Hello,

We rent out cleaning machines to supermarkets, schools and exhibition halls. We now want a self-driving cleaner for hard, dry indoor floors, one that sweeps, vacuums and dust-mops in a single pass. We would take 1,500 a year. Customers change weekly and few read instructions, so the machine gets knocked, dragged and lifted by anything that sticks out.

It must drive through a 550 mm gap, and parked it may be at most 650 mm long and 650 mm high. Two people load it, so keep it under 55 kg. It rides upright and strapped in vans; allow for 3 g jolts.

It should run 4 hours vacuuming on one charge, reach 1 m/s, climb 8 degree ramps and cross 10 mm door thresholds. Please sweep a path of at least 350 mm, up to the wall on one side, and take litter 15 mm high. It should hold 6 litres of dirt, up to 3 kg, without blowing dust over the floor.

It works among the public. It must see people and furniture, and stop if it still touches something. The emergency stop must satisfy ISO 13850, halt it within 0.5 m on the level, and hold it on the ramp even with the power gone.

Staff must be able to wheel a stopped machine away, with a grip at least 800 mm up that also bears the machine's whole weight. Emptying it and changing worn cleaning tools should need no tools.

It must charge on our existing docks: two sprung contacts, 60 mm between centres, 160 mm above the floor, 28.8 V and up to 40 A. The machine backs onto them.

Your factory assembles in-house and, like others in the trade, can call on machining, casting, forging, sheet metal, welding, tube work, extrusion, all the usual plastics and rubber processes, printing, plating, painting and electronics assembly.

Regards,
Fleet purchasing

**Design reasoning**

**What the floor and the gap decide**

I take 46 kg as the mass budget, and 49 kg with 3 kg of dirt aboard. An 8 degree ramp then pulls back with 49 x 9.81 x sin 8 = 67 N. With about 30 N for rolling and brush drag, the wheels must push 97 N, which is 6.8 N m at a 70 mm wheel radius. Two hub motors of 5.5 N m rated give 11 N m, and they reach 1.2 m/s.

Gearmotors inboard of the wheels are the alternative. The wheels' inner faces are 260 mm apart, and two units of 100 mm would fill most of that. I need the space for the suction hose going up and the exhaust coming down, so the hub motors win. Each shaft has 14 mm flats clamped in a milled aluminium block under the base plate. With all the weight on two wheels, 240 N acts 28 mm outside the clamp. Over the bored, flatted section (about 330 mm³) that is 20 MPa, and 60 at 3 g, against a yield of about 300 for C45 steel.

The axle sits 92 mm behind the middle, with a twin-wheel caster in front. An axle at mid-length would turn in less space, but the battery and the roller want that place. The price is that the nose corners swing about 380 mm from the axle's centre. The robot cannot turn round in a 550 mm gap and must back out.

**Getting dirt off the floor**

A suction mouth fixed to the chassis would have to clear the 10 mm threshold. A 10 mm gap along a 304 mm chamber leaks over 3,000 mm², against 908 mm² in the 34 mm airway. So the roller, its chamber and its motor form a deck that hangs on a pivot and rides on skids, with the bristles 1.5 mm into the floor. The mouth is then 18 mm high behind a fingered rubber flap, so 15 mm litter gets in.

The chamber is an aluminium extrusion between two laser-cut steel plates. A 50 W motor drives the roller through a 14:42 toothed belt at 1,000 rpm.

One side brush at the front right sweeps a circle of 82 mm radius. From its outer edge to the roller's far bristles the path is 387 mm. A second brush would widen the machine and need the corner where the roller's lift sits.

Behind the wheels a 420 mm wide dust pad hangs on two rods. The rods run in plain bronze bushings, because a snag at the pad's end would dent ball bushings.

All three tools use the same worm gearmotor, bracket and 20 mm crank. Each tool hangs on its crank pin by its own weight and can ride up over a bump. The deck is the heaviest case. Taking 2.5 kg at the roller, 89 mm from the pivot, the pin 45 mm on the other side needs 49 N. That is 0.98 N m at the crank against 1.4 rated, and it stays below 1.2 over the lift. The worms hold without power.

**Stacking air, dirt and battery**

The battery (236 x 140 x 160 mm, 7.5 kg) stands low between axle and caster. The fan box stands behind it. A shelf at 286 mm spans both, and the dirt bin sits on the shelf and lifts out under a lid. A drawer would have to come out through the rear panel, which carries the power board and the charging parts.

Dirt rises through a tube inside the bin. Air leaves through a pleated filter on a second riser, goes down through the fan and a foam muffler, and meets a baffle that turns it level. The inside is about 220 x 208 mm and 160 mm deep below the filter. Less the risers, that is 6.6 litres.

The fan can pull 20 kPa, which puts about 1 kN on the bin's cover. That is why the polypropylene walls are 4 mm thick and the cover has 20 mm ribs. Whether they bear it is still to be worked out. A rib across the floor keeps it down on the port gaskets.

**Frame, skin and handle**

The base is a 4 mm S355 plate. Two folded 2 mm side frames, the shelf, a rear panel and a 4 mm top ring are bolted up on it. A welded tube frame would need jigs and straightening, and would still need panels for the electronics. Laser cutting and bending suit 1,500 sets a year without dedicated press tools.

The covers are injection-moulded, most of them in PC-ABS 3 mm thick. Thermoforming has cheaper tools, but every screw ear, seam tab and sensor seat would then be a bonded extra. Moulding asks for draft, even walls and rounded inside corners. Rubber washers under the upper ears take up the frame's tolerance. The covers' M4 screws are locked with a nylon patch, since adhesive patches would craze the covers.

The handle has two 20 x 2 mm tubes of 6082-T6 aluminium, leaning back 25 degrees and sliding out 380 mm to put the grip at about 900 mm. Lifting 49 kg by it puts 240 N on each tube. The sideways part, 101 N at 396 mm, gives 40 N m. Over the 375 mm³ of a 1.5 mm wall that is 107 MPa, which a jerk can double, past the 170 MPa yield of 6063-T6. The 464 mm³ of the 2 mm wall keep a doubled pull at 205 MPa even at 55 kg plus 3 kg of dirt, and 6082-T6 yields at 250 MPa.

**Stopping, seeing and wiring**

Each wheel has a spring-applied 6 N m brake. Both contacts of the stop button act, and each drops one of two relays in series in the wheel supply and in the cleaning supply. The brakes then close, while the computer stays on. The wheel driver caps the speed at 1 m/s. The pair of brakes gives 171 N, or 3.5 m/s², which is 0.14 m from that speed if the tyres grip. Allowing 0.08 s for the relays and brakes to act adds 0.08 m.

A lidar looks out of a slot in the nose. Two depth cameras in the nose, four ultrasonic sensors and four corner lasers add to its view, but none of these looks straight back, where the robot must go to leave a narrow gap. A third depth camera does. It sits on the rear panel and looks out through holes in the rear cover. A hollow rubber bumper works an air switch.

Wheels have a 30 A fuse, the fan 20 A, the brushes 10 A and the logic 3 A. Charging current runs on 6 mm² leads. A relay pulled in by the dock's own voltage lets a flat robot charge, and an ideal diode keeps the battery off the bare contacts. Leads run in saddles, and the busiest openings have rubber edges. Those to a cover end in a plug with enough slack to hold the cover 100 mm off.

**Building and servicing**

The deck, side brush, fan box and handle are built on the bench. The base plate takes baffle, wheels, mop, deck, side brush and caster. Frames, shelf, rear panel, boards and top ring follow, then handle, battery and its clamp, computer and bin well, and the covers last.

On site the bin lifts out. A hatch in the left skirt pulls off, two thumb screws free the end cap, and the roller slides out. The mop pad peels off hook tape. One flat knurled screw frees the side brush.

**Check against the brief**

- 1,500 a year: not shown. The processes suit 29 sets a week, but the assembly hours must be worked out.
- 550 mm gap: met, 451 mm over brush and mop bar.
- Length and height: met, 566 mm with the brush, about 580 mm once the tail has a sensing edge of the bumper's thickness, and 590 mm to the knob.
- Knocks, dragging, lifting: not shown. Side brush, mop bar, bumper, knob and stop button stick out, and what they bear must be worked out. The nose needs a grip for the second person.
- 55 kg: not shown. The 46 kg are a budget, which leaves 9 kg for the changes this list asks for; the parts' weights must be added up, and the robot weighed with the changes.
- 3 g jolts: missed for lid and bin. The lid has no latch, so the strap must cross it, and few will know that. A hand latch must hold lid and full bin; its place, its hold in the 3 mm deck and a shape that nothing catches on are still to be worked out. The battery's middle lies 12 mm behind the pads of the computer's tray, so under the tray alone it would tip. A 30 x 2 mm steel clamp, screwed to the shelf, crosses the battery behind its middle and takes 157 N of the 221 N. That is 79 N at each end, 20 mm from the screw, or about 80 MPa. Clamp and all the rest are to be tested.
- 4 hours: missed once the battery ages. 768 Wh / 193 W = 4.0 h with a new one, so there is no reserve. Full fan power alone would empty it in about 2 h. To be tested. A battery with denser cells must cover ageing, since brush lift, fan box, shelf and frames leave no room for a larger case; it is sized once the power is measured, and adds weight.
- 1 m/s: met, 1.2 m/s uncapped.
- 8 degrees: met by motor torque; tyre grip on dust is to be tested. The raised mop clears the foot of the ramp by about 9 mm.
- 10 mm threshold: to be tested. The 63 mm caster wheels need a push slightly above the load on them, so a run-up may be necessary, or larger wheels. Brush and mop must be raised first; how the robot spots a threshold is to be worked out.
- 350 mm path: met, 387 mm. The mop's left end wipes a strip that nothing has swept, so the next lane must sweep its 60 mm.
- Up to the wall: the brush reaches 23 mm past the body on the right, or 20 mm past a sensing edge as thick as the bumper; how close the robot steers is to be tested.
- 15 mm litter: missed for hard pieces. The mouth passes them, but the roller's 40 mm core leaves only about 10 mm to the floor and to the comb behind. A thinner core with longer bristles must open both gaps; pick-up is then to be tested.
- 6 litres and 3 kg: met, 6.6 litres below the filter; with the bin's own weight, that is about 1 MPa in the wall at the handle's two 5 mm rivets.
- No blown dust: to be tested.
- Seeing: to be tested. The rear camera looks level from 425 mm up, so low things close behind the tail lie under its view. A sensor low in the tail must cover them. Touch: missed except at the nose, where the bumper feels only between 35 and 73 mm above the floor. Pressure-sensing edges must cover sides, tail and upper nose, which adds width and length, and the charging contacts must come out level with the tail's edge to meet the dock. How the edges pass the hatch, the seams and the sensors is still to be worked out.
- ISO 13850: to be assessed. The stop circuit's performance level, at least c, must be worked out.
- 0.5 m stop: about 0.22 m by brake torque, delay included. At half that grip 1.2 m/s would take 0.51 m, which misses, so the wheel driver's cap at 1 m/s is needed, for 1 / 3.5 + 0.08 = 0.37 m; to be tested on dusty floors.
- Holding on the ramp: met by brake torque, 4.7 N m needed against 12; tyre grip on dust is to be tested.
- Wheeling away: met while the battery has charge, through a "push" position of the main switch. Missed with a flat battery, because the brakes stay shut. A small reserve battery must lift them; its size, which follows from their current, its place and its charging are still to be worked out.
- Grip height: met, 898 mm.
- Lifting by the grip: to be tested. The tubes hold; the moulded sockets, the pins and the acetal guide sleeves are unproven.
- No tools: met for bin, roller, mop pad and side brush. A hexagon-socket screw would need a key, so the brush has a knurled one, whose 3 mm head stays 10.5 mm above the floor. The arms hang lower, about 7 mm up, so the brush must rise for thresholds. Whether it stays tight by hand is to be tested.
- Dock: contact places and 28.8 V met; heating at 40 A is to be tested. That is 1.3 C for the 30 Ah battery, whose maker must allow it.

Changing the battery means taking off the top covers, the bin well, the computer's tray and the battery's clamp, so it is a workshop job.

**Numb at the sides, loose in the van**

The model that follows doesn't have the lid's latch, the sensing edges with the charging contacts to match, the reserve battery for the brakes, the main battery with denser cells, the thinner roller core, the low rear sensor or the nose grip. All of them hold up its release.

design.py (build123d, millimetres) builds the pieces and their assembly, and ends with product, the parts list, where each made piece names the folder of its shop programs. Its other words: bodies: what moves as one, the first standing still; joins: how the copies of a body hold; joints: a tree, each at 0 in the pose drawn; stops: copies that meet at the end of a range; loops: pins that close a linkage; couples: gears, screws, belts and cables; followers: pushed along until they touch; rolls: how it runs on the floor; springs: their two ends; cables: drawn only; order: each copy with the way it comes from, and how far; show: about six seconds of the product at work; along: threaded on before the wire is fixed; slings: cloth or cord fast to two bodies; yearly: how many are made in a year; spec: the ratings, loads, sizes and flows of such a product; drives: what moves each axis; tools: tool points with their payload. Part 1 of 5:

FILE: design.py
"""Commercial dry floor cleaning robot: side brush, roller with suction, dust mop, trolley handle.

The nose points to -y, +x is the robot's left. Covers and frame plates have their origin on the floor under the middle of the robot.
"""
from functools import cache
from math import acos, asin, atan, atan2, copysign, cos, degrees, hypot, pi, radians, sin, sqrt, tan

from build123d import *


# Outer skin
SKIN = [(30, 207, -263, 285), (330, 201.5, -253, 282), (580, 195.5, -233, 278)]  # height, half width, nose, tail
CORNER_R, NOSE_R, SIDE_R, TAIL_R, WIDEST_Y = 95, 900, 3000, 2000, 15
WALL, SEAM, DRAFT = 3, 0.6, 1
COVE, THIN_COVE = 1.5, 1.25  # radius of the inside corners between moulded walls, half their thickness
SHUT_OFF = 5  # lean of the faces on which a mould's halves shut
UNDER = 3.3  # the black pieces lie this far under the white ones
LAP = 10  # the white pieces overlap the black ones by this
SKIRT_Z, SKIRT_TOP, WHITE_Z = 36, 119, 97
RIM_Z, RIM_RISE, RIM_TOP = 521, 0.13, 550  # upper edge of the white shells at y = 0, its slope, and its level at the rear
FRONT_SEAM, SKIRT_SEAM = -108, -118
REAR_SEAM = 150  # half width of the collar and the rear trim
STRIP_Y, STRIP_W, STRIP_LEAN = -30, 86, 0.215  # the strip's front edge at the floor, its width and slope
ARM_Z, ARM_RISE, COVER_Z, COVER_RISE = 410, 0.33, 372, 0.36  # upper and lower edge of the strip's arm at y = 0
TRIM_Z = (COVER_Z - LAP, ARM_Z + LAP - 4)  # the same edges of the rear trim
SKIRT_END = 138
HATCH_Y, HATCH_TOP = (-106, 14), 91
HATCH_LEDGE = 4  # the hatch lies on a rebate of the strip
TONGUE, TONGUE_Z, SEAM_TABS, SEAM_TAB = (8, 2.2), (123, 498), (240, 360), (7, 12)
FINGER_WELL, FINGER_WELL_Y, FINGER_WELL_Z = 50, (221, 271), 511  # under the handle's release: half width, front and rear, floor
BUMPER_Z, BUMPER_OUT, BUMPER_END = (35, 73), 10.5, -135
AIR_HALF = 200  # the bumper is hollow between its solid ends

# Openings in the skin
SLOT_Z, SLOT_R, SLOT_Y = (175, 213), 290, 82  # the lidar slot's back wall is an arc about (0, SLOT_Y)
SLOT_BLEND, RECESS_BLEND = 2.5, 5
LIDAR_Y, LIDAR_D = -216, 60
BAY_SILL = (-211, SLOT_Z[0] + 1)  # front edge of the sill behind the lidar
WINDOW = (84, 25, 1.5)
EYE_Y, EYE_Z = -236, 449  # floor of the upper camera recess
DOWN_Y, DOWN_Z, DOWN_TILT = -232, 401, 45  # seat of the lower camera window
LENSES = [(-18, 13), (-3, 10), (12, 7)]  # place and diameter of the lens openings
SONAR_D, BEZEL_D = 18.5, 27
NOSE_SONAR, SIDE_SONAR = (109, -260, 132), (203, 82, 352)
LASER_Z, LASER_SWEEP, FRONT_LASER, REAR_LASER = 132, 42, -29, 43  # corner windows: height, arc and bearing from +x
MAIN_SWITCH_Z, MAIN_SWITCH_HOLE, CONTACT_X, CONTACT_Z = 300, 22.5, 30, 160

# Band and top
TOP_Z, BAND_TOP = 575, 569.3
BAND_FOOT = dict(half=192.6, nose=-239, tail=223.2, widest=5, front_r=92, rear_r=75, nose_r=896)
BAND_HEAD = dict(half=187, nose=-212.5, tail=220.5, widest=10, front_r=92, rear_r=73, nose_r=560)
DECK_Z = 557
LID_Y, LID_GAP = (-92, 157), 1.2
NOTCH_Y = (82, 138)  # finger notches under the lid's edges
CONTROL_Y, KNOB_X, STOP_X, BUTTON_X = 187, -45, 40, (-118, 107)
KNOB_D, KNOB_H, STOP_HOLE, BUTTON_HOLE = 40, 14.5, 22.3, 19.2  # stop button hole to IEC 60947-5-1
HINGE_X, HINGE_Y, HINGE_Z, LID_OPEN = 105, -122, 566, 95
PANEL_BOSSES = [(x, 177) for x in (-150, -82, 75, 150)]
CAP_HOOKS = [(135, -155), (160, -110)]
BAND_POSTS = [(165, -50), (165, 120)]
HINGE_SCREWS = [(side * HINGE_X + x, HINGE_Y - 20) for side in (1, -1) for x in (-9, 9)]
LID_SCREWS = [(side * HINGE_X, HINGE_Y + y) for side in (1, -1) for y in (46, 60)]
LID_PAD_Z = 565
LID_RIBS, LID_SPINES, LID_RIB = range(-40, 141, 30), (-141, -60, 60, 141), 1.5  # the ribs bear on the deck at both sides of the bin
ANTENNAS = [(x, 35) for x in (-152, 152)]

# Frame
BASE_Z, BASE_T, SHEET, HEAVY, BEND_R = 112, 4, 2, 3, 2
BASE_TOP = BASE_Z + BASE_T
PLATE_INSET = 7.5
FRAME_X, FRAME_Y, FRAME_LIP, LIP_END = 150, (-155, 238), 23, 204
FRAME_FEET = [(165, y) for y in (-105, 0, 185)]
FRAME_HEADS = [(165, y) for y in (-135, 20, 155)]
SHELF_Z, SHELF_Y, FLANGE = 286, (-184, 146), 24
SHELF_TOP = SHELF_Z + SHEET
SHELF_SCREWS = [(y, 274) for y in (-135, -30, 70)]
REAR_Y, REAR_Z = 240, (122, 440)  # outer face of the rear panel
REAR_SCREWS = [(226, z) for z in (170, 400)]
RING_Z, RING_TOP = 465, 469
LONG_POST, SHORT_POST, BOARD_POST = 85, 55, 6
COLLAR_Z = RING_TOP + SHORT_POST
LUG_W, LUG_T = 12, 3
CUSHION = (12, 2.6, 2)  # rubber washers under the white shells' upper lugs take up the frame's tolerance: diameter, free and fitted thickness
SHELL_SEAT = RING_TOP + CUSHION[2]
TRAY_Z = COLLAR_Z + LUG_T + 0.1
NOSE_LUGS_LOW = [(x, -240) for x in (-85, 85)]
NOSE_LUGS_HIGH = [(x, -220) for x in (-95, 95)]
SKIRT_LUGS = [(-140, -228), (-25, -244), (25, -244), (140, -228)]
SIDE_LUGS_LOW = [(187, -84), (188, -22)]
SIDE_LUGS_HIGH = [(181, -70), (181, 70)]
STRIP_LUGS_LOW = [(186, -106), (188, -4), (187, 125)]
STRIP_LUGS_HIGH = [(176, 185)]
TRIM_LUGS = [(x, 264) for x in (-70, 70)]
COLLAR_LUGS = [(x, 264) for x in (-85, 85)]
COVER_SCREWS = [(x, z) for x in (-112, 112) for z in (150, 410)]
HATCH_KEY = (-53, 79)
HATCH_MAGNETS = [(HATCH_KEY[0] + y, HATCH_KEY[1]) for y in (-15, 15)]
KEEPER_X, KEEPER_SCREWS = 191, [(176, y) for y in (-62, -44)]
GROMMET_HOLE, GROMMETS = 22, [(60, 140), (10, -164), (108, -212)]
CABLE_WAYS = {"Rear": (150, 205, 175, 300, 10), "Upper": (62, 112, 370, 440, 10), "Front": (-140, -90, 428, 452, 8), "Lower": (-25, 15, 128, 152, 8)}  # in the side frames: y, y, z, z, radius
FRAME_WINDOW = (-105, 25, 330, 400, 10)  # saves weight
PANEL_WAY, PANEL_WAY_X, CONTACT_WAY = (110, 34), 118, (90, 32)
SADDLES = {"left": [(142, 164, 90), (118, 308, 0), (226, 302, 0)], "right": [(32, 158, 0), (144, 158, 0), (6, 282, 0), (-64, 276, 0), (-114, 166, 0), (-46, 144, 0), (-138, 402, 90), (222, 376, 90)],
           "inner": [(202, 326, 0), (80, 302, 90)], "inner left": [(0, 425, 0), (128, 425, 0)], "base": [(40, -216, 90), (-122, -190, 90)], "shelf": [(94, 102, 90)], "mast": [(6, 248, 90)], "panel": [(94, 374, 90)]}
AIR_PORT, AIR_HOLE, NIPPLE_Y, NIPPLE_L = (62, 54), 6, -253.9, 9.5  # where the bumper's air passes the skirt
BUMPER_POSTS, BUMPER_POST, BUMPER_STAY = [(x, -240) for x in (-112, 112)], (16, 60), (-253.3, 65)  # posts and a flange of the caster bracket back the skirt

# Wheels
WHEEL_D, WHEEL_X, WHEEL_W, AXLE_Y = 140, 130, 48, 92  # 5.5 inch hub motors; WHEEL_X is the inner face
AXLE_Z = WHEEL_D / 2
AXLE_D, AXLE_FLATS, AXLE_BORE = 16, 14, 9
AXLE_BLOCK, AXLE_BLOCK_X, AXLE_GROOVE, AXLE_CAP_T = (34, 48, 45), 109, 10, 10
AXLE_BOLTS, AXLE_THREAD = [(x, y) for x in (-9, 9) for y in (-16, 16)], 16
CASTER_Y, CASTER_TRAIL, CASTER_D, CASTER_X, CASTER_W = -196, 18, 63, 30, 22
CASTER_TOP = 84
CASTER_BOLTS = [(x, y) for x in (-27, 27) for y in (-27, 27)]
CASTER_FEET = [(x, y) for x in (-59, 59) for y in (-26, 26)]

# Lifts: one worm gearmotor, bracket and crank serve all three. Each tool hangs on its crank pin by its weight, and rides up off it over a bump
LIFT_AXIS, CRANK_R, CRANK_X, CRANK_T, YOKE_X, CRANK_PIN = 26, 20, 5.5, 6, 13, 6
LIFT_HOLES = [(y, z) for y in (-9, 24) for z in (-9, 9)]
LIFT_FEET, LIFT_SHIFT = [(-34, y) for y in (-7, 23)], 5  # a lift slides this far to take its pin out of the window
ROD_D, BUSHING_L, BUSHING_HOLES = 10, 55, [(-10.25, -10.25), (10.25, 10.25)]  # LMK10L linear bushing
ROD_FLOAT, STOP_TUBE = 2, (16, 2.5)  # one rod of each pair stands in a slot and takes its place from its bushing; a tube on each rod is the upper stop

# Brush deck
ROLLER_Y, ROLLER_Z, ROLLER_X, ROLLER_L, CORE_D, CORE_WALL, BRISTLE_R = -48, 32, -145, 300, 40, 2, 32
BARE_END = 5  # of the core, beyond the bristles
ROW_X, ROW_L = (ROLLER_X + BARE_END, ROLLER_X + ROLLER_L / 2), ROLLER_L / 2 - BARE_END  # where the right and the left bristle rows start
TUFT_GAP, TUFT_GAPS = 2.5, range(8, int(ROW_L) - 4, 10)  # between the tufts of a row: width and places
COMB_TOOTH = [(4, 32), (1, 24.5), (0.75, 20)]  # half width and distance behind the roller's axis, from root to tip; the tips run between the tufts
DECK_X = (ROLLER_X - 2, ROLLER_X + ROLLER_L + 2)  # inner faces of the side plates
PIVOT_Y, PIVOT_Z, DECK_SWING = -137, 80, (-4, 18)  # follows a hollow of 4.5 down to its stops, or lifts the bristles 30
HORN = (-26, -14)
DECK_LIFT_Y, DECK_CRANK = -163, 19
CHAMBER_R, CHAMBER_WALL, CHAMBER_Z, CHAMBER_LIP, CHAMBER_LUG, PORT_DEPTH = 36, 3, 10, 47, 9, 11
MOUTH_Z, PLATE_Z = 19, 8  # lower edges of the chamber's front and of the side plates: litter 18 high passes under the flap
LIP_T, LIP_Z, FLAP_Z, FLAP_FINGER = 1, 2.6, 3, 25
CHAMBER_PORTS = [(ROLLER_Y - 42.5, MOUTH_Z + CHAMBER_LUG / 2), (ROLLER_Y + 42.5, CHAMBER_Z + CHAMBER_LUG / 2), (ROLLER_Y + 32, 64)]
SOLE_T, SOLE_SCREWS = 3, [(x, ROLLER_Y + 41.5) for x in range(-115, 126, 80)]
SKIDS, SKID_T, SKID_Z = (-139, -133, 143, 149), 2.5, 2.3
MOTOR_Y, MOTOR_Z, MOTOR_PCD = -104, 61, 25  # 63 between centres for a 213-3M belt
TAKE_UP, TAKE_UP_WAY = 1.6, 330  # the motor slides in slots to tension the belt
PULLEY_TEETH, BELT_PITCH, BELT_W, BELT_X = (14, 42), 3, 9, -168
HOUSING_L, HOUSING_D, HOUSING_FLANGE, HOUSING_PCD, FLANGE_HOLES = 27, 28, (44, 5), 36, (180, 300, 60)
BEARING, BEARING_SEAT, BEARING_JOURNAL, BEARING_FLOAT = (8, 22, 7), 22.01, 8.005, 0.2  # 608, free in H7 and tight on k5
CAP_SEAT = 22.02  # H7: the cap slips off the bearing by hand
PLUG_L, DOG_R, DOG_HOLE, PLUG_FUNNEL, DOG_FUNNEL = 14, 9, 4.3, 11.5, 5.7
GUARD_SCREWS = [(-62, 73), (-16, 36)]
CAP_SCREWS = [(ROLLER_Y + y, 36) for y in (-45, 45)]
HANGER_FEET = [(15, y) for y in (-6, 6)]
HOSE_Z, HOSE_D, HOSE_BORE, AIRWAY, SPIGOT_EARS = 42, 44, 38, 34, 29
O_RING, O_RING_GROOVE = (37, 1.5), (2.1, 1.1)  # squeezed 27 %

# Side brush
BRUSH_X, BRUSH_Y, BRUSH_R, BRUSH_ARMS, BRUSH_TURN, BRUSH_LIFT = -155, -199, 82, 3, 67, 15
BRUSH_PRESS = 2  # the tufts are pressed this far into the floor
ARM_END, ARM_SLOPE = (50, 11), 16
CARRIAGE_Z, BRUSH_PCD = 30, 28
BRUSH_RODS = [(-112, -212), (-112, -162)]
BRUSH_LIFT_AT, BRUSH_ROD_L = (-75, -172), 85

# Dust mop, raised
MOP_HALF, MOP_Y, MOP_Z, MOP_PAD_T = 214, (166, 268), (46, 70), 8
MOP_CRANK, MOP_FLOAT = (61, -72), 38  # the crank goes on 3.5 after the pad has met the floor
HOOK_TAPE, HOOK_TAPES = (320, 16, 2), [(0, 178), (0, 225)]
MOP_RODS, MOP_ROD_L, MOP_LIFT_Y = [(-90, 200), (90, 200)], 165, 213
MOP_SCREWS = [(-185, 188), (-45, 245), (45, 245), (185, 188)]
YOKE_SCREWS = [(17, y) for y in (193, 207)]

# Handle; lengths run along the tubes from the middle of the stowed grip
HANDLE_X, HANDLE_Y, HANDLE_Z, HANDLE_LEAN, HANDLE_OUT = 134, 242.5, 554, 25, 380
TUBE_D, TUBE_BORE, GRIP_L, GRIP_W, GRIP_H, GRIP_WALL = 20, 16, 302, 30, 20, 2.5
GRIP_SCREWS, RELEASE_L, RELEASE_TRAVEL = [(-98, 0), (98, 0)], 86, 5
TUBE_TOP, SOCKET_END, SOCKET_PIN = -6, -16, -12
GUIDE_D, GUIDE_BORE, GUIDE_TOP, GUIDE_END, GUIDE_WING = 28, 24, -46, -445, (9, 35)
GUIDE_HOLES = (-13.5, 13.5)
GUIDE_SCREWS, GUIDE_THREAD = [(y, s) for y in GUIDE_HOLES for s in (-130, -380)], 7
SLEEVE_END, SLEEVE_HEAD, SLEEVE_COLLAR = -52, 25, (43, 5)  # the sleeve is the pull-out stop: its collar is screwed into the guide's end
SLEEVE_SCREWS, SLEEVE_THREAD = [(11, y) for y in GUIDE_HOLES], 10
FOOT_TOP, FOOT_END, FOOT_SPIGOT, FOOT_PILOT, FOOT_BORE = SLEEVE_END - HANDLE_OUT, -453, 30, TUBE_BORE - 0.2, 13
LOCK_S, LOCK_D, LOCK_L, LOCK_TRAVEL, STRAP_Y = -437, 5, 22.5, 3.5, 2.7
CAM_PIN, CAM_SLOT = (2, 14), 2.5
RELEASE_SPRINGS, RELEASE_SCREWS = [(-25, 0), (25, 0)], [(-10, 0), (10, 0)]

# Dust bin of 10 litres, well and fan
PORT_GASKET, PORT_SQUEEZE = (8, 10), 2.6  # drawn free
BIN_HALF, BIN_Y, BIN_Z, BIN_R, BIN_WALL = 117, (-76, 146), (SHELF_TOP + PORT_GASKET[1] - PORT_SQUEEZE, 547), 25, 4  # the walls bear 20 kPa
BIN_KEY_R = 50  # the front corners are rounder, so the bin goes in one way only
WELL_GAP, WELL_MOUTH, WELL_STEP, BOX_WALL = 2, 11, 529, 2.5
WELL_SCREWS = [(-90, 8), (55, 8), (-85, 118), (85, 118)]
INLET, OUTLET, OUTLET_BORE, RISER_TOP = (52, 65), (-50, 65), 44, 500
FILTER, FILTER_Z, FILTER_BORE, FILTER_SEAT = (104, 66), 460, 35, 12  # the filter stands on a riser under the cover, above the dirt
GRILLE = (5, 7)  # slots of the fan's guard: width and pitch
BAFFLE, BAFFLE_Y, BAFFLE_SCREWS = (76, 28), (14, 36, 126), [(OUTLET[0] + x, 23) for x in (-20, 20)]
BAIL_Y, BAIL_Z, BAIL_W, BAIL_R, BAIL_BACK = sum(BIN_Y) / 2, 535, 12, 24, 150
BIN_RIB = (2.4, 30)  # across the floor through both risers: holds it down on the gaskets against the suction
BIN_GATE = (0, -15)  # where bin and well are fed
COVER_SKIRT, COVER_TAPE, COVER_GAP = 9, (4, 3), 0.6
COVER_UNDER = BIN_Z[1] + 0.7 * COVER_TAPE[1]  # the cover lies on foam tape on the rim, and the suction draws it tight
FAN_D, FAN_Z, FAN_BOX_R, FAN_BOX_Z, FAN_STEP = 90, (232, 277), 55, 123, 223
FAN_EARS, FAN_CABLE, FAN_HOLE = (66, (90, 210, 330)), 200, 14
FAN_LEADS = [((-2, -2.6), 4), ((-2, 2.6), 4), ((3.5, 0), 3)]  # in the grommet: place and diameter
BIN_SENSOR, BIN_MAGNET, MAGNET_PRESS = (0, 10), (6, 3), 0.1  # a Hall switch in the shelf finds a magnet in the bin's floor
EXHAUST_GASKET_T, MOUNT_BEAD = 9.5, 1.5

# Battery, boards and sensors
BATTERY, BATTERY_Y, BATTERY_PAD = (236, 140, 160), -78, 5
CRADLE_H, CRADLE_FEET = 62, [(134, y) for y in (-50, 50)]
BATTERY_WAY = [(-121, -152), (121, -152), (121, 22), (74, 22), (74, -4), (-121, -4)]  # the battery lifts out through the shelf
TRAY_Y, TRAY_SCREWS = (-171, -80), [(x, y) for x in (-139, 139) for y in (-160, -88)]  # the computer's tray shuts that way
CLAMP_Y, CLAMP_X, CLAMP_SCREWS = (-76, -46), 117, [(x, -61) for x in (-134, 134)]  # holds the battery down behind its middle, where the tray's pads don't reach
TOP_PAD, TOP_PADS = (12, 60, 10), [(x, -120) for x in (-100, 100)]  # stuck on the battery and drawn free: the tray squeezes them to 7
CONTROLLER, CONTROLLER_AT = (170, 110), (-40, 365)  # on the right frame: size, middle in (y, z)
POWER_BOARD, POWER_AT, POWER_PROP = (180, 100), (0, 236), (5, 23)  # on the rear panel: size, middle in (x, z), and a fifth post by the fuses
BOARD_T, BOARD_EDGE = 1.6, 5
SENSOR_ROW = ("left nose sonar", "right nose sonar", "left front laser", "right front laser", "bumper", "magnetic sensor", "left side sonar", "right side sonar", "left rear laser", "right rear laser")
CONTROL_ROW = ("computer", "wheel driver", "battery", "bin sensor", "roller motor", "fan", "dock", "mode switch", "right button", "left button")
MOTOR_ROW = ("side brush", "brush lift", "deck lift", "mop lift")
CONTROLLER_SOCKETS = {**{name: (63 - 14 * k, v) for row, v in ((SENSOR_ROW, 47), (CONTROL_ROW, 33)) for k, name in enumerate(row)},
                      **{name: (60 - 26 * k, -47) for k, name in enumerate(MOTOR_ROW)}, "supply": (-60, -47)}
POWER_SOCKETS = {"battery": (-72, -22), "wheel driver": (-79, 22), "fan": (79, -25), "roller motor": (79, -8), "controller": (77, 10), "computer": (77, 26),
                 "brakes": (-3, 43), "main switch": (12, 43), "stop switch": (30, 43)}
FUSES, FUSE_PEG = {"wheels": (-4, 8), "logic": (8, 8), "fan": (52, -22), "brushes": (52, -11)}, 2.4
DRIVER, DRIVER_AT = (150, 97, 31), (-50, 208)  # on the left frame
DRIVER_SCREWS = [(DRIVER_AT[0] + y, DRIVER_AT[1] + z) for y in (-70, 70) for z in (-35, 35)]
COMPUTER, COMPUTER_AT = (140, 86, 44), (0, -128)
COMPUTER_SCREWS = [(COMPUTER_AT[0] + x, COMPUTER_AT[1] + y) for x in (-77, 77) for y in (-18, 18)]
SPEAKER_AT = (2, -208)
SPEAKER_SCREWS = [(SPEAKER_AT[0] + v, SPEAKER_AT[1] + v) for v in (-21, 21)]
MAST_Y, MAST_Z = SHELF_Y[0] - SHEET, (177, 459)
MAST_SCREWS = [(x, 274) for x in (-22, 22)]
LIDAR_Z, LIDAR_SCREWS = (177, 203, 226, 262), [(x, z) for x in (-22, 22) for z in (234, 254)]
CAMERA, CAMERA_BACK, CAMERA_HOLES = (80, 20, 22), 5, (9, 18)
REAR_EYE, REAR_EYE_SCREWS, REAR_EYE_WAY = (275, 425), [(x, 425) for x in (-28, 28)], (24, 12)  # the camera that looks back: its front in (y, z), its bracket's screws and the slot for its lead
DISPLAY, DISPLAY_Y, DISPLAY_Z = (130, 34, 13), -199, 522
DISPLAY_SCREWS, DISPLAY_FEET = [(x, DISPLAY_Z) for x in (-55, 55)], [(x, -175) for x in (-24, 24)]
MAGNET_POSTS = [(85, y) for y in (-218, -178)]
AIR_SWITCH_AT = (62, -190)
AIR_SWITCH_SCREWS = [(AIR_SWITCH_AT[0] + x, AIR_SWITCH_AT[1]) for x in (-19, 19)]
CONTACT_FACE, CONTACT_T, CONTACT_HOLES, CONTACT_TERMINAL = 283, 5, [(7, -8), (7, 8)], (-8, 0)
BARREL = (5.6, 9, 12)  # of a ring terminal: diameter, distance from the screw, length
BLOCK_SCREWS = [(x, CONTACT_Z) for x in (-58, 58)]
RELAY_AT = (95, 330)
RELAY_SCREWS = [(RELAY_AT[0], RELAY_AT[1] + z) for z in (-28, 28)]
DIODE_AT, DIODE_H = (20, 320), 22
DIODE_SCREWS = [(DIODE_AT[0] + x, DIODE_AT[1]) for x in (-28, 28)]

# Clearance holes, and the pilot holes for thread-forming screws of 3.5 in PC-ABS and in harder plastics
M3, M4, M4_COARSE, M5, M6, PILOT, HARD_PILOT = 3.4, 4.5, 5, 5.5, 6.6, 2.8, 3
CLINCH = {3: 4.2, 4: 5.4, 5: 6.4}  # holes for self-clinching nuts and standoffs
PRESS = 0.02  # holes for dowels are this much under size

CUT, KEEP = Mode.SUBTRACT, Mode.INTERSECT
UP, DOWN, LEFT, RIGHT, FRONT, REAR = (0, 0, 1), (0, 0, -1), (1, 0, 0), (-1, 0, 0), (0, -1, 0), (0, 1, 0)


# ---------------------------------------------------------------- planes and sketches

def at_x(x):
    """Sketch in (y, z), facing +x."""
    return Plane.YZ.offset(x)


def at_y(y):
    """Sketch in (x, z), facing the nose."""
    return Plane.XZ.offset(-y)


def at_z(z):
    """Sketch in (x, y), facing up."""
    return Plane.XY.offset(z)


def both(points):
    """The points and their mirror images across the robot's middle."""
    return [(side * p[0], *p[1:]) for side in (1, -1) for p in points]


def grid(us, vs):
    return [(u, v) for u in us for v in vs]


def around(radius, angles, centre=(0, 0)):
    return [(centre[0] + radius * cos(radians(a)), centre[1] + radius * sin(radians(a))) for a in angles]


def outline(plane, corners, grow=0):
    """A polygon; a corner (u, v, r) is rounded."""
    with BuildSketch(plane) as sketch:
        with BuildLine():
            Polyline(*[c[:2] for c in corners], close=True)
        make_face()
        for c in corners:
            if len(c) > 2:
                fillet(sketch.vertices().sort_by_distance(c[:2])[0], c[2])
        if grow:
            offset(amount=grow, kind=Kind.INTERSECTION)
    return sketch.sketch


def rect(plane, u0, u1, v0, v1, r=0):
    return pads(plane, [((u0 + u1) / 2, (v0 + v1) / 2)], abs(u1 - u0), abs(v1 - v0), r)


def pads(plane, centres, w, h, r=0):
    with BuildSketch(plane) as sketch:
        with Locations(*centres):
            RectangleRounded(w, h, r) if r else Rectangle(w, h)
    return sketch.sketch


def discs(plane, centres, d):
    with BuildSketch(plane) as sketch:
        with Locations(*centres):
            Circle(d / 2)
    return sketch.sketch


def disc(plane, d, centre=(0, 0)):
    return discs(plane, [centre], d)


def slots(plane, centres, length, width, angle=0):
    with BuildSketch(plane) as sketch:
        with Locations(*centres):
            SlotOverall(length, width, rotation=angle)
    return sketch.sketch


def hexagon(plane, flats):
    with BuildSketch(plane) as sketch:
        RegularPolygon(flats / 2, 6, major_radius=False)
    return sketch.sketch


def section(corners):
    """Half of a round piece, as (radius, z), to revolve about z."""
    return outline(Plane.XZ, corners)


def turned(corners):
    with BuildPart() as piece:
        revolve(section(corners), Axis.Z)
    return piece.part


def folded(plane, path, t, r=BEND_R):
    """Section of a bent strip with square bends; the path is its middle line."""
    ways = [(Vector(b) - Vector(a)).normalized() for a, b in zip(path, path[1:])]
    sides = {1: [], -1: []}
    for k, point in enumerate(path):
        before, after = ways[max(k - 1, 0)], ways[min(k, len(ways) - 1)]
        turn = round(before.cross(after).Z)
        across = Vector(-before.Y, before.X) + (Vector(-after.Y, after.X) if turn else Vector())
        for side, corners in sides.items():
            p = Vector(point) + across * (side * t / 2)
            corners.append((p.X, p.Y, max(t, r) + (t if side != turn else 0)) if turn else (p.X, p.Y))
    return outline(plane, sides[1] + sides[-1][::-1])


def level(shapes, z, axis=Axis.Z):
    """Those of their edges that lie flat at one place along an axis."""
    return shapes.edges().filter_by(lambda edge: all(abs(edge.position_at(t).dot(axis.direction) - z) < 0.01 for t in (0, 0.3, 1)))


# ---------------------------------------------------------------- the skin

def corner_centre(half, end, widest, corner_r, end_r):
    """Centre of the corner arc that touches both the crowned side and the crowned end."""
    way = 1 if end > 0 else -1
    a, b = Vector(half - SIDE_R, widest), Vector(0, end - way * end_r)
    ra, rb, span = SIDE_R - corner_r, end_r - corner_r, (b - a).length
    run, u = (ra**2 - rb**2 + span**2) / (2 * span), (b - a).normalized()
    return a + u * run + Vector(-u.Y, u.X) * (way * sqrt(ra**2 - run**2)), a, b


def plan(plane, half, nose, tail, inset=0, widest=WIDEST_Y, front_r=CORNER_R, rear_r=CORNER_R, nose_r=NOSE_R):
    """The robot's outline from above: four crowned sides and four round corners."""
    front, side, nose_centre = corner_centre(half, nose, widest, front_r, nose_r)
    rear, _, tail_centre = corner_centre(half, tail, widest, rear_r, TAIL_R)
    a, b = (front + (front - c).normalized() * (front_r - inset) for c in (nose_centre, side))
    c, d = (rear + (rear - c).normalized() * (rear_r - inset) for c in (side, tail_centre))
    points = [(p.X, p.Y) for p in (a, b, c, d)]
    points += [(-x, y) for x, y in points[::-1]]
    radii = [front_r, SIDE_R, rear_r, TAIL_R, rear_r, SIDE_R, front_r, nose_r]
    with BuildSketch(plane) as sketch:
        with BuildLine():
            for p, q, r in zip(points, points[1:] + points[:1], radii):
                RadiusArc(p, q, inset - r)
        make_face()
    return sketch.sketch


def skin_row(z):
    """Half width, nose and tail of the skin at a height."""
    weights = [(z - b[0]) * (z - c[0]) / ((a[0] - b[0]) * (a[0] - c[0])) for a, b, c in (SKIN[k:] + SKIN[:k] for k in range(3))]
    return [sum(w * row[k] for w, row in zip(weights, SKIN)) for k in (1, 2, 3)]


@cache
def skin(inset):
    with BuildPart() as body:
        loft([plan(at_z(z), *row, inset) for z, *row in SKIN])
    return body.part


def rim(y, drop=0):
    """A point of the white shells' upper edge, seen from the side."""
    return y, RIM_Z + RIM_RISE * y - drop


def rear_rim(drop=0):
    """The same edge from the tail forward, to where it starts to fall."""
    return [(300, RIM_TOP - drop + 0.5), (*rim((RIM_TOP - RIM_Z) / RIM_RISE, drop), 150)]


def rim_plane(drop):
    return Plane((0, 0, RIM_Z - drop), (1, 0, 0), (0, -RIM_RISE, 1))


def strip_edge(z, shift=0):
    return STRIP_Y + shift + STRIP_LEAN * z, z


def strip_knee(shift, level, rise):
    """Where an edge of the strip turns into an edge of its arm."""
    return strip_edge((level + rise * (STRIP_Y + shift)) / (1 - rise * STRIP_LEAN), shift)


def corner_place(front, side):
    """Place of a corner window: the corner's centre, turned so that +x points at the window."""
    half, nose, tail = skin_row(LASER_Z)
    centre = corner_centre(half, nose if front else tail, WIDEST_Y, CORNER_R, NOSE_R if front else TAIL_R)[0]
    bearing = FRONT_LASER if front else REAR_LASER
    return Location((side * centre.X, centre.Y, LASER_Z), (0, 0, bearing if side > 0 else 180 - bearing))


def laser_opening(front):
    """Opening behind a corner window, as seen along y."""
    middle = (corner_place(front, 1) * Pos(CORNER_R - WALL / 2, 0, 0)).position
    return pads(at_y(middle.Y), both([(middle.X, LASER_Z)]), 16 if front else 19, 9, 2)


def lugs(points, z, way, inset, lead=0):
    """Ears that reach inward from a cover's wall, which lies toward way. The face toward the plate is flat, the others have draft; lead bevels its tip."""
    under = z < BASE_Z
    seat, up = (z + LUG_T, -1) if under else (z, 1)
    root, tip, slope = 40, 6.5, tan(radians(0.55))
    with BuildPart() as ears:
        for x, y in points:
            ends = [(Plane((x + way[0] * run, y + way[1] * run, seat), (-way[1], way[0], 0), (*way, 0)), run) for run in (root, -tip)]
            loft([rect(plane, -LUG_W / 2 - 2 * slope * run, LUG_W / 2 + 2 * slope * run, 0, up * (LUG_T + slope * run)) for plane, run in ends], ruled=True)
            if lead:
                side = Plane((x, y, seat), (*way, 0), (way[1], -way[0], 0))
                extrude(outline(side, [(-tip, 0), (2 * lead - tip, 0), (-tip, up * lead)]), LUG_W, both=True, mode=CUT)
        add(skin(inset), mode=KEEP)
        extrude(discs(at_z(z - 1), points, M4), LUG_T + 2, mode=CUT)
    return ears.part


def other_hand(part):
    with BuildPart() as piece:
        add(part)
        mirror(about=Plane.YZ, mode=Mode.REPLACE)
    return piece.part


# ---------------------------------------------------------------- white shells

DOWN_SEAT = Plane((0, DOWN_Y, DOWN_Z), (1, 0, 0), (0, -cos(radians(DOWN_TILT)), -sin(radians(DOWN_TILT))))


@cache
def nose_body(inset):
    """The skin with the lidar slot and both camera recesses, at a depth under the surface."""
    low, high = SLOT_Z[0] - inset, SLOT_Z[1] + inset
    depth = 130
    with BuildPart() as body:
        add(skin(inset))
        loft([pads(at_y(EYE_Y + inset), [(0, EYE_Z)], 92 + inset, 29 + inset, 12.5),
              pads(at_y(EYE_Y - 14), [(0, EYE_Z)], 134 + 3.2 * inset, 41 + 2.2 * inset, 18)], ruled=True, mode=CUT)
        fillet(level(body, EYE_Y + inset, Axis.Y), COVE + inset)
        deep, mouth, lift = 13, 30, 0.3 * inset
        loft([rect(at_y(DOWN_Y + deep + 1.1 * inset), -47 - inset / 2, 47 + inset / 2, DOWN_Z - deep - 5, DOWN_Z - deep + lift, 2),
              rect(at_y(DOWN_Y - mouth + 1.1 * inset), -71 - inset / 2, 71 + inset / 2, DOWN_Z - 102, DOWN_Z + mouth + lift, 22)], ruled=True, mode=CUT)
        fillet([edge for face in body.faces() for wire in face.inner_wires() for edge in wire.edges()], RECESS_BLEND - inset)
        slot = [(SLOT_R - inset, low, 6 + inset), (SLOT_R + depth, low - depth * tan(radians(4))), (SLOT_R + depth, high + depth * tan(radians(2))), (SLOT_R - inset, high, 6 + inset)]
        start = Plane((0, SLOT_Y, 0), (-1, 0, 0), (0, 1, 0))
        revolve(outline(start, slot), Axis((0, SLOT_Y, 0), (0, 0, 1)), 180, mode=CUT)
        fillet(body.edges(Select.NEW), max(SLOT_BLEND - inset, COVE))
    return body.part


def nose_blank():
    """What the front shell covers, seen from the side; its lower edge has draft."""
    with BuildPart() as blank:
        edge = FRONT_SEAM - SEAM / 2
        extrude(outline(at_x(0), [(edge, WHITE_Z), rim(edge), rim(-300), (-300, WHITE_Z + 2)]), 250, both=True)
    return blank.part


def lidar_bay():
    """Opening in the slot's roof and back wall, through which the lidar hangs; its sides and its sill open out toward the rear."""
    r, run = LIDAR_D / 2 + 2.5, 90
    front = r * tan(radians(45 - SHUT_OFF / 2))
    rear = front + run * tan(radians(SHUT_OFF))
    with BuildPart() as bay:
        extrude(outline(at_z(SLOT_Z[1] + 13), [(-rear, LIDAR_Y - r + run), (-front, LIDAR_Y - r, r - 1), (front, LIDAR_Y - r, r - 1), (rear, LIDAR_Y - r + run)]), -70)
        split(bisect_by=Plane((0, *BAY_SILL)).rotated((-2 * SHUT_OFF, 0, 0)))
    return bay.part


def seam_tabs():
    """Pairs of ribs on the inside of the front shell's wings, whose ends reach behind the side shells."""
    edge, (reach, height), run = FRONT_SEAM - SEAM / 2, SEAM_TAB, 90
    with BuildPart() as tabs:
        for z in SEAM_TABS:
            x = skin_row(z)[0] - (edge - WIDEST_Y) ** 2 / (2 * SIDE_R) - WALL - 0.35
            with BuildPart():
                extrude(outline(at_z(z), [(x + 2, edge - run), (x + 2, edge), (x, edge), (x - 0.15, edge + reach), (x - 4, edge + reach), (x - 5, edge - run)]), height, both=True)
                extrude(pads(at_y(edge + reach), [(x, z + way * height / 3) for way in (-1, 1)], 20, 1.3), reach + run, taper=-0.55, mode=KEEP)
        add(skin(1), mode=KEEP)
        mirror(about=Plane.YZ)
    return tabs.part


@cache
def make_front_shell():
    x, face, z = NOSE_SONAR
    with BuildPart() as shell:
        add(nose_body(0))
        extrude(discs(at_y(face), both([(x, z)]), BEZEL_D), -12, taper=-3)
        add(nose_body(WALL), mode=CUT)
        add(nose_blank(), mode=KEEP)
        add(lidar_bay(), mode=CUT)
        extrude(discs(at_y(face), both([(x, z)]), SONAR_D), -25, mode=CUT)
        for u, d in LENSES:
            extrude(disc(at_y(EYE_Y), d, (u, EYE_Z)), 6, both=True, mode=CUT)
        extrude(pads(at_y(DOWN_Y), [(0, DOWN_Z + 1)], 56, 11, 4), 14, both=True, mode=CUT)
        extrude(laser_opening(True), 25, both=True, mode=CUT)
        add(lugs(NOSE_LUGS_LOW, BASE_Z - LUG_T, (0, -1), 1, lead=1))
        add(lugs(NOSE_LUGS_HIGH, SHELL_SEAT, (0, -1), 1, lead=1))
        add(seam_tabs())
    return shell.part


def side_blank():
    edge = FRONT_SEAM + SEAM / 2
    with BuildPart() as blank:
        extrude(outline(at_x(REAR_SEAM + SEAM / 2), [(edge, WHITE_Z), (*strip_edge(WHITE_Z), 38), (*strip_knee(0, ARM_Z, ARM_RISE), 45),
                                                     (300, ARM_Z + ARM_RISE * 300), *rear_rim(), rim(edge)]), 80)
    return blank.part


def tongue_blank(front, rear):
    """The stretches of the seam between the tabs."""
    gap = SEAM_TAB[1] / 2 + 0.5
    ends = [TONGUE_Z[0], *(z + way * gap for z in SEAM_TABS for way in (-1, 1)), TONGUE_Z[1]]
    with BuildPart() as blank:
        for low, high in zip(ends[::2], ends[1::2]):
            extrude(rect(at_x(REAR_SEAM), front, rear, low, high), 80)
    return blank.part


def seam_tongue():
    edge, (reach, thick), face = FRONT_SEAM + SEAM / 2, TONGUE, WALL + 0.2
    with BuildPart() as tongue:
        for outer, front in ((face, edge - reach), (1, edge)):
            with BuildPart():
                add(tongue_blank(front, edge + 3))
                add(skin(outer), mode=KEEP)
        add(skin(face + thick), mode=CUT)
    return tongue.part


@cache
def make_left_shell():
    with BuildPart() as shell:
        add(skin(0))
        add(skin(WALL), mode=CUT)
        add(side_blank(), mode=KEEP)
        add(lugs(SIDE_LUGS_LOW, BASE_Z - LUG_T, (1, 0), 1, lead=1))
        add(lugs(SIDE_LUGS_HIGH, SHELL_SEAT, (1, 0), 1, lead=1))
        add(seam_tongue())
    return shell.part


def make_right_shell():
    return other_hand(make_left_shell())


def tail_blank(side_view):
    """What lies between the rear seams; the ends have draft."""
    half = REAR_SEAM - SEAM / 2
    with BuildPart() as blank:
        extrude(outline(at_x(0), side_view), 2 * REAR_SEAM, both=True)
        extrude(rect(at_y(250), -half, half, 400, 600), -50, taper=0.6, mode=KEEP)
    return blank.part


def finger_notch(y):
    """The way in to the handle's release, through the collar and the tray's wall."""
    floor, top = TRAY_Z + WALL, RIM_TOP + 5
    return outline(at_y(y), [(8 - FINGER_WELL, floor, 10), (FINGER_WELL - 8, floor, 10), (FINGER_WELL + 6, top), (-FINGER_WELL - 6, top)])


def collar_blank():
    with BuildPart() as blank:
        add(tail_blank([(200, ARM_Z + ARM_RISE * 200), (300, ARM_Z + ARM_RISE * 300), (300, RIM_TOP), (200, RIM_TOP + 1)]))
        extrude(finger_notch(270), -15, taper=-DRAFT, mode=CUT)
    return blank.part


def make_collar():
    with BuildPart() as shell:
        add(skin(0))
        add(skin(WALL), mode=CUT)
        add(collar_blank(), mode=KEEP)
        add(lugs(COLLAR_LUGS, COLLAR_Z, (0, 1), 1))
    return shell.part


def cover_blank():
    with BuildPart() as blank:
        extrude(outline(at_x(0), [(*strip_edge(WHITE_Z + 2, STRIP_W), 38), (330, WHITE_Z - 1), (330, COVER_Z + COVER_RISE * 330),
                                  (*strip_knee(STRIP_W + 1, COVER_Z, COVER_RISE), 45)]), 250, both=True)
    return blank.part


@cache
def cover_body(inset):
    """The skin with the wells for the rear cover's screws."""
    with BuildPart() as body:
        add(skin(inset))
        extrude(discs(at_y(REAR_Y + WALL - inset), COVER_SCREWS, 11 + 1.7 * inset), -50, taper=-2, mode=CUT)
        if inset == WALL:
            fillet(body.edges(Select.NEW), COVE)
        fillet(level(body, REAR_Y + WALL - inset, Axis.Y), COVE)
    return body.part


def make_rear_cover():
    with BuildPart() as shell:
        add(cover_body(0))
        add(cover_body(WALL), mode=CUT)
        add(cover_blank(), mode=KEEP)
        extrude(discs(at_y(REAR_Y), COVER_SCREWS, M4_COARSE), -2 * WALL, mode=CUT)
        extrude(disc(at_y(270), MAIN_SWITCH_HOLE, (0, MAIN_SWITCH_Z)), -20, mode=CUT)
        for u, d in LENSES:
            extrude(disc(at_y(270), d, (u, REAR_EYE[1])), -20, mode=CUT)
        extrude(pads(at_y(270), [(0, CONTACT_Z)], 104, 42, 6), -20, mode=CUT)
        extrude(laser_opening(False), 25, both=True, mode=CUT)
        extrude(slots(at_y(270), grid((-45, 45), range(350, 400, 9)), 60, 4), -20, mode=CUT)  # cooling slots
    return shell.part


# ---------------------------------------------------------------- black strips, skirt and bumper

def strip_blank():
    edge, rear, front = SKIRT_SEAM + SEAM / 2, STRIP_W + LAP, -LAP
    with BuildPart() as blank:
        extrude(outline(at_x(REAR_SEAM + SEAM / 2), [
            (edge, SKIRT_Z), (SKIRT_END - 7, SKIRT_Z, 18), (SKIRT_END + 9, SKIRT_TOP), strip_edge(SKIRT_TOP, rear), (*strip_knee(rear, COVER_Z - LAP, COVER_RISE), 35),
            (300, COVER_Z - LAP + COVER_RISE * 300), (300, ARM_Z + LAP + ARM_RISE * 300), (*strip_knee(front, ARM_Z + LAP, ARM_RISE), 55), strip_edge(SKIRT_TOP, front), (edge, SKIRT_TOP)]), 80)
    return blank.part


def hatch_outline(gap):
    return outline(at_x(180), [(HATCH_Y[0] - gap, 20), (HATCH_Y[1] + gap, 20), (HATCH_Y[1] + gap, HATCH_TOP + gap, 9 + gap), (HATCH_Y[0] - gap, HATCH_TOP + gap, 9 + gap)])


def hatch_recess(inset):
    """The room that the hatch takes in the strip, down to a depth under the surface."""
    with BuildPart() as recess:
        extrude(hatch_outline(SEAM), 40)
        add(skin(inset), mode=CUT)
    return recess.part


def hatch_ledge():
    with BuildPart() as ledge:
        extrude(hatch_outline(WALL), 40)
        split(bisect_by=at_z(SKIRT_Z))
        add(skin(UNDER + 1), mode=KEEP)
        add(skin(UNDER + WALL + 2), mode=CUT)
    return ledge.part

@cache
def strip(hatch):
    face, y, z = SIDE_SONAR
    with BuildPart() as shell:
        add(skin(UNDER))
        extrude(disc(at_x(face), BEZEL_D, (y, z)), -7, taper=-8)
        add(skin(UNDER + WALL), mode=CUT)
        add(strip_blank(), mode=KEEP)
        extrude(disc(at_x(face), SONAR_D, (y, z)), -15, mode=CUT)
        extrude(pads(at_x(180), [(v, BASE_Z + 5) for _, v in SIDE_LUGS_LOW], LUG_W + 4, 19, 2), 40, mode=CUT)
        if hatch:
            add(hatch_ledge())
            add(hatch_recess(UNDER + WALL + 0.1), mode=CUT)
            extrude(hatch_outline(-HATCH_LEDGE), 40, mode=CUT)
        add(lugs(STRIP_LUGS_LOW, BASE_TOP, (1, 0), UNDER + 1))
        add(lugs(STRIP_LUGS_HIGH, RING_TOP, (1, 0), UNDER + 1))
    return shell.part


def make_left_strip():
    return strip(True)


def make_right_strip():
    return other_hand(strip(False))


def make_hatch():
    with BuildPart() as hatch:
        add(skin(UNDER))
        add(skin(UNDER + WALL), mode=CUT)
        extrude(hatch_outline(0), 40, mode=KEEP)
        split(bisect_by=at_z(SKIRT_Z))
        extrude(discs(at_x(KEEPER_X), HATCH_MAGNETS, 14), 9.5, taper=-DRAFT)
        extrude(discs(at_x(KEEPER_X), HATCH_MAGNETS, 10.2), 3, taper=DRAFT, mode=CUT)
        extrude(discs(at_x(KEEPER_X), HATCH_MAGNETS, 8.4), 8, taper=DRAFT, mode=CUT)
        extrude(pads(at_x(KEEPER_X - 4), [HATCH_KEY], 10, 1.6), 13.5, taper=-0.6)
    return hatch.part


def trim_blank():
    low, high = TRIM_Z
    return tail_blank([(200, low + COVER_RISE * 200), (300, low + COVER_RISE * 300), (300, high + ARM_RISE * 300), (200, high + ARM_RISE * 200)])


def make_rear_trim():
    with BuildPart() as shell:
        add(skin(UNDER))
        add(skin(UNDER + WALL), mode=CUT)
        add(trim_blank(), mode=KEEP)
        add(lugs(TRIM_LUGS, RING_TOP, (0, 1), UNDER + 1))
    return shell.part


def skirt_blank():
    edge = SKIRT_SEAM - SEAM / 2
    with BuildPart() as blank:
        extrude(outline(at_x(0), [(edge, SKIRT_Z - 0.5), (edge, SKIRT_TOP + 3), (-300, SKIRT_TOP + 1), (-300, SKIRT_Z + 1.5)]), 250, both=True)
    return blank.part


def make_front_skirt():
    with BuildPart() as shell:
        add(skin(UNDER))
        add(skin(UNDER + WALL), mode=CUT)
        add(skirt_blank(), mode=KEEP)
        extrude(pads(at_y(-230), [(x, BASE_Z + 7) for x, _ in NOSE_LUGS_LOW], LUG_W + 4, 23, 2), 40, mode=CUT)
        extrude(disc(at_y(-230), AIR_HOLE, AIR_PORT), 40, mode=CUT)
        add(lugs(SKIRT_LUGS, BASE_TOP, (0, -1), UNDER + 1))
    return shell.part


def bumper_body(inset):
    low, high = BUMPER_Z[0] + inset, BUMPER_Z[1] - inset
    with BuildPart() as body:
        extrude(plan(at_z(low), *skin_row(sum(BUMPER_Z) / 2), inset - BUMPER_OUT), high - low)
        if not inset:
            fillet(body.edges().filter_by(Plane.XY), 2.5)
        split(bisect_by=at_y(BUMPER_END))
        if inset:
            extrude(rect(at_y(BUMPER_END), inset - AIR_HALF, AIR_HALF - inset, 0, 2 * high), 200, taper=DRAFT, mode=KEEP)
    return body.part


def make_bumper():
    """A rubber channel whose lips are bonded to the skirt: the air in it works the pressure switch."""
    with BuildPart() as bumper:
        add(bumper_body(0))
        add(bumper_body(4), mode=CUT)
        add(skin(UNDER - 0.1), mode=CUT)
    return bumper.part


def make_corner_window():
    """An arc about the corner's centre, with round ends and a raised frame round the lens."""
    def strap(radius, grow):
        reach = CORNER_R * sin(radians(LASER_SWEEP / 2))
        return slots(at_x(radius), [(0, 0)], 2 * (reach + grow), 2 * grow)
    with BuildPart() as window:
        extrude(strap(70, 8), 32, taper=2)
        with BuildPart(mode=KEEP):
            Cylinder(CORNER_R + 4.2, 30)
            Cylinder(CORNER_R + 0.2, 30, mode=CUT)
        with BuildPart(mode=CUT):
            extrude(strap(80, 4.2), 22, taper=-2)
            Cylinder(CORNER_R + 2.2, 30, mode=CUT)
    return window.part


def make_camera_window():
    length, width, t = WINDOW
    with BuildPart() as window:
        extrude(slots(at_z(0), [(0, 0)], length, width), t)
        for u, d in LENSES:
            extrude(disc(at_z(0), d - 1, (u, 0)), t, mode=CUT)
    return window.part


# ---------------------------------------------------------------- band and top

HANDLE = Location((0, HANDLE_Y, HANDLE_Z), (-HANDLE_LEAN, 0, 0))  # z runs up the tubes
BAND_END = TRAY_Z + WALL + 1
PLATE_WALL = 2.5
PLATE_UNDER = TOP_Z - PLATE_WALL


def bin_plan(z, grow):
    """The bin's rim, grown all round."""
    x, front, rear = BIN_HALF + grow, BIN_Y[0] - grow, BIN_Y[1] + grow
    return outline(at_z(z), [(-x, front, BIN_KEY_R + grow), (x, front, BIN_KEY_R + grow), (x, rear, BIN_R + grow), (-x, rear, BIN_R + grow)])


@cache
def band_body(inset):
    """The band with its sunk deck and finger notches, at a depth under the surface."""
    with BuildPart() as body:
        loft([plan(rim_plane(28), inset=inset - 0.5, **BAND_FOOT), plan(rim_plane(2), inset=inset, **BAND_FOOT), plan(at_z(BAND_TOP), inset=inset, **BAND_HEAD)], ruled=True)
        if inset:
            split(bisect_by=at_z(BAND_TOP - inset), keep=Keep.BOTTOM)
        extrude(plan(at_z(DECK_Z - inset), inset=15 - inset, **BAND_HEAD), 20, taper=-3, mode=CUT)
        fillet(level(body, DECK_Z - inset), THIN_COVE + inset)
        with BuildPart(mode=CUT) as notches:
            extrude(pads(at_z(BAND_TOP - 5 - inset), both([(BAND_HEAD["half"], sum(NOTCH_Y) / 2)]), 14 + 1.6 * inset, NOTCH_Y[1] - NOTCH_Y[0] + 2 * inset, 4 + inset), 12, taper=-3)
            fillet(level(notches, BAND_TOP - 5 - inset), THIN_COVE + inset)
        if inset == WALL:
            fillet(body.edges(Select.NEW) + level(body, BAND_TOP - inset), THIN_COVE)
    return body.part


def band_blank():
    with BuildPart() as blank:
        extrude(outline(at_x(0), [rim(-400, 5), rim((BAND_END + 5 - RIM_Z) / RIM_RISE, 5), (400, BAND_END), (400, 700), (-400, 700)]), 300, both=True)
    return blank.part


def make_band():
    deck, under = at_z(DECK_Z), DECK_Z - WALL
    with BuildPart() as band:
        add(band_body(0))
        add(band_body(WALL), mode=CUT)
        add(band_blank(), mode=KEEP)
        extrude(discs(at_z(under), HINGE_SCREWS, 7), -6, taper=DRAFT)
        extrude(discs(deck, HINGE_SCREWS, HARD_PILOT), -12, mode=CUT)
        extrude(bin_plan(DECK_Z, WELL_MOUTH), -WALL, mode=CUT)
        extrude(pads(deck, both([(HINGE_X, HINGE_Y + 15)]), 15, 50, 2), -WALL, mode=CUT)
        extrude(pads(deck, both(CAP_HOOKS), 3.6, 10), -WALL, mode=CUT)
        extrude(discs(deck, [(x, CONTROL_Y) for x in (KNOB_X, STOP_X)], 28), -WALL, mode=CUT)
        extrude(discs(deck, [(x, CONTROL_Y) for x in BUTTON_X], 24), -WALL, mode=CUT)
        extrude(discs(deck, both(BAND_POSTS), M4), -WALL, mode=CUT)
        extrude(discs(deck, PANEL_BOSSES + ANTENNAS, 3.9), -WALL, mode=CUT)
    return band.part


def finger_well(grow):
    """The room for the fingers under the stowed release, grown all round."""
    top, (front, rear) = TRAY_Z + WALL, FINGER_WELL_Y
    with BuildPart() as well:
        extrude(rect(at_z(top), -FINGER_WELL - grow, FINGER_WELL + grow, front - grow, rear + grow, 8 + grow), FINGER_WELL_Z - grow - top, taper=6)
        fillet(level(well, FINGER_WELL_Z - grow), COVE + grow)
    return well.part


def tray_body(inset, lean):
    """The tray's outside or its hollow, whose wall leans outward by an angle."""
    half, nose, tail = skin_row(TRAY_Z)
    with BuildPart() as body:
        loft([plan(at_z(TRAY_Z + inset + rise), half + out, nose - out, tail + out, WALL + 0.6 + inset) for rise, out in ((0, 0), (25, 25 * tan(radians(lean))))], ruled=True)
        fillet(level(body, TRAY_Z + inset), COVE)
    return body.part


def make_handle_tray():
    with BuildPart() as tray:
        add(tray_body(0, -1.5))
        add(tray_body(WALL, 0.6), mode=CUT)
        extrude(outline(at_x(0), [(188, TRAY_Z - 1), (300, TRAY_Z - 1), *rear_rim(1), rim(188.5, 1)]), 250, both=True, mode=KEEP)
        extrude(plan(at_z(TRAY_Z), inset=12, **BAND_HEAD), WALL, mode=CUT)
        tube_y = HANDLE_Y - (HANDLE_Z - TRAY_Z - WALL / 2) * tan(radians(HANDLE_LEAN))
        extrude(slots(at_z(TRAY_Z), both([(HANDLE_X, tube_y - 25)]), SLEEVE_HEAD + 58, SLEEVE_HEAD + 1, 90), WALL, mode=CUT)  # open toward the band: the tray slides on from the rear
        add(finger_well(WALL))
        fillet(level(tray.edges(Select.NEW), TRAY_Z), COVE)
        add(finger_well(0), mode=CUT)
        extrude(rect(at_z(TRAY_Z + WALL), -FINGER_WELL, FINGER_WELL, *FINGER_WELL_Y, 8), COVE, mode=CUT)  # the wall's round foot stops at the well
        extrude(finger_notch(260), -25, mode=CUT)
        extrude(discs(at_z(TRAY_Z), COLLAR_LUGS, M4), WALL, mode=CUT)
    return tray.part


@cache
def top_plate(front, rear, inset):
    """One of the three top plates, between two seams, at a depth under the surface."""
    with BuildPart() as plate:
        extrude(plan(at_z(BAND_TOP), inset=inset - 1.2, **BAND_HEAD), TOP_Z - BAND_TOP - inset, taper=2)
        extrude(rect(at_z(BAND_TOP), -250, 250, front + inset, rear - inset), 10, taper=DRAFT, mode=KEEP)
        if not inset:
            chamfer(plate.edges().group_by(Axis.Z)[-1], 0.5)
    return plate.part


CAP_SPAN, LID_SPAN, PANEL_SPAN = (-300, LID_Y[0] - LID_GAP / 2), (LID_Y[0] + LID_GAP / 2, LID_Y[1] - SEAM / 2), (LID_Y[1] + SEAM / 2, 300)
BARB, BARB_Z = 0.7, DECK_Z - WALL


def make_front_cap():
    with BuildPart() as cap:
        add(top_plate(*CAP_SPAN, 0))
        add(top_plate(*CAP_SPAN, PLATE_WALL), mode=CUT)
        for x, y in both(CAP_HOOKS):  # snap hooks
            hook = [(-0.4, PLATE_UNDER), (1.9 + BARB, PLATE_UNDER), (1.8 + BARB, BAND_TOP), (1.7, BAND_TOP), (1.7, BARB_Z), (1.8 + BARB, BARB_Z), (1.8 + BARB, BARB_Z - 0.6), (1.2, BARB_Z - 4), (0, BARB_Z - 4)]
            extrude(outline(at_y(y), [(x + (u if x > 0 else -u), z) for u, z in hook]), 4, both=True)
    return cap.part


def make_lid():
    with BuildPart() as lid:
        add(top_plate(*LID_SPAN, 0))
        add(top_plate(*LID_SPAN, PLATE_WALL), mode=CUT)
        under, depth = at_z(PLATE_UNDER), DECK_Z + 0.3 - PLATE_UNDER
        extrude(pads(under, [(0, y) for y in LID_RIBS], 2 * LID_SPINES[-1] + 6, LID_RIB), depth, taper=0.6)
        extrude(pads(under, [(x, (LID_RIBS[0] + LID_RIBS[-1]) / 2) for x in LID_SPINES], LID_RIB, LID_RIBS[-1] - LID_RIBS[0] + 6), depth, taper=0.6)
        extrude(discs(at_z(LID_PAD_Z), LID_SCREWS, 7), PLATE_UNDER - LID_PAD_Z, taper=-DRAFT)
        extrude(discs(at_z(LID_PAD_Z), LID_SCREWS, PILOT), PLATE_UNDER - LID_PAD_Z + 0.5, mode=CUT)
    return lid.part


def make_control_panel():
    top, knob = at_z(TOP_Z), (KNOB_X, CONTROL_Y)
    with BuildPart() as panel:
        add(top_plate(*PANEL_SPAN, 0))
        add(top_plate(*PANEL_SPAN, PLATE_WALL), mode=CUT)
        extrude(discs(at_z(DECK_Z), PANEL_BOSSES, 7), PLATE_UNDER - DECK_Z, taper=-DRAFT)
        extrude(discs(at_z(DECK_Z), PANEL_BOSSES, PILOT), PLATE_UNDER - DECK_Z + 0.5, taper=0.5, mode=CUT)
        extrude(disc(top, 10.2, knob), -PLATE_WALL, mode=CUT)
        extrude(disc(top, STOP_HOLE, (STOP_X, CONTROL_Y)), -PLATE_WALL, mode=CUT)
        extrude(discs(top, [(x, CONTROL_Y) for x in BUTTON_X], BUTTON_HOLE), -PLATE_WALL, mode=CUT)
        with BuildSketch(top):  # the knob's scale
            with Locations(knob):
                Circle(KNOB_D / 2 + 4.5)
                Circle(KNOB_D / 2 + 3.3, mode=CUT)
                with PolarLocations(KNOB_D / 2 + 6.5, 4, 45):
                    Rectangle(5, 1.2)
        extrude(amount=-0.4, mode=CUT)
    return panel.part


# ---------------------------------------------------------------- frame

BRUSH_LIFT_PLACE = Location((*BRUSH_LIFT_AT, BASE_TOP + LIFT_AXIS), (0, 0, 180))
MOP_LIFT_PLACE = Location((YOKE_X + HEAVY / 2, MOP_LIFT_Y, BASE_TOP + LIFT_AXIS), (0, 0, 180))
DECK_LIFT_PLACE = Location((DECK_X[1] - YOKE_X, DECK_LIFT_Y, BASE_Z - LIFT_AXIS), (180, 0, 0))
LIFT_PLACES = [BRUSH_LIFT_PLACE, MOP_LIFT_PLACE, DECK_LIFT_PLACE]
BRUSH_CRANK = degrees(asin(BRUSH_LIFT / 2 / CRANK_R))
CRANK_PLACES = [place * Rot(angle, 0, 0) for place, angle in zip(LIFT_PLACES, (-BRUSH_CRANK, MOP_CRANK[0], -DECK_CRANK))]
CRANK_PINS = [(place * Pos(YOKE_X + HEAVY / 2, CRANK_R, 0)).position for place in CRANK_PLACES]
HANGER_GAP = HEAVY + 1.2
HANGER_PLACES = [Location((DECK_X[1] + HANGER_GAP, PIVOT_Y, PIVOT_Z)), Location((DECK_X[0] - HANGER_GAP, PIVOT_Y, PIVOT_Z), (0, 0, 180))]
GUIDE_PLACES = [HANDLE * Pos(HANDLE_X, 0, 0), HANDLE * Pos(-HANDLE_X, 0, 0) * Rot(0, 0, 180)]
AXLE_SCREWS = both([(AXLE_BLOCK_X + x, AXLE_Y + y) for x, y in AXLE_BOLTS])
CASTER_SCREWS = [(x, CASTER_Y + y) for x, y in CASTER_FEET]
CRADLES = [Location((0, BATTERY_Y, BASE_TOP), (0, 0, turn)) for turn in (0, 180)]
FAN_SCREWS = around(*FAN_EARS, OUTLET)
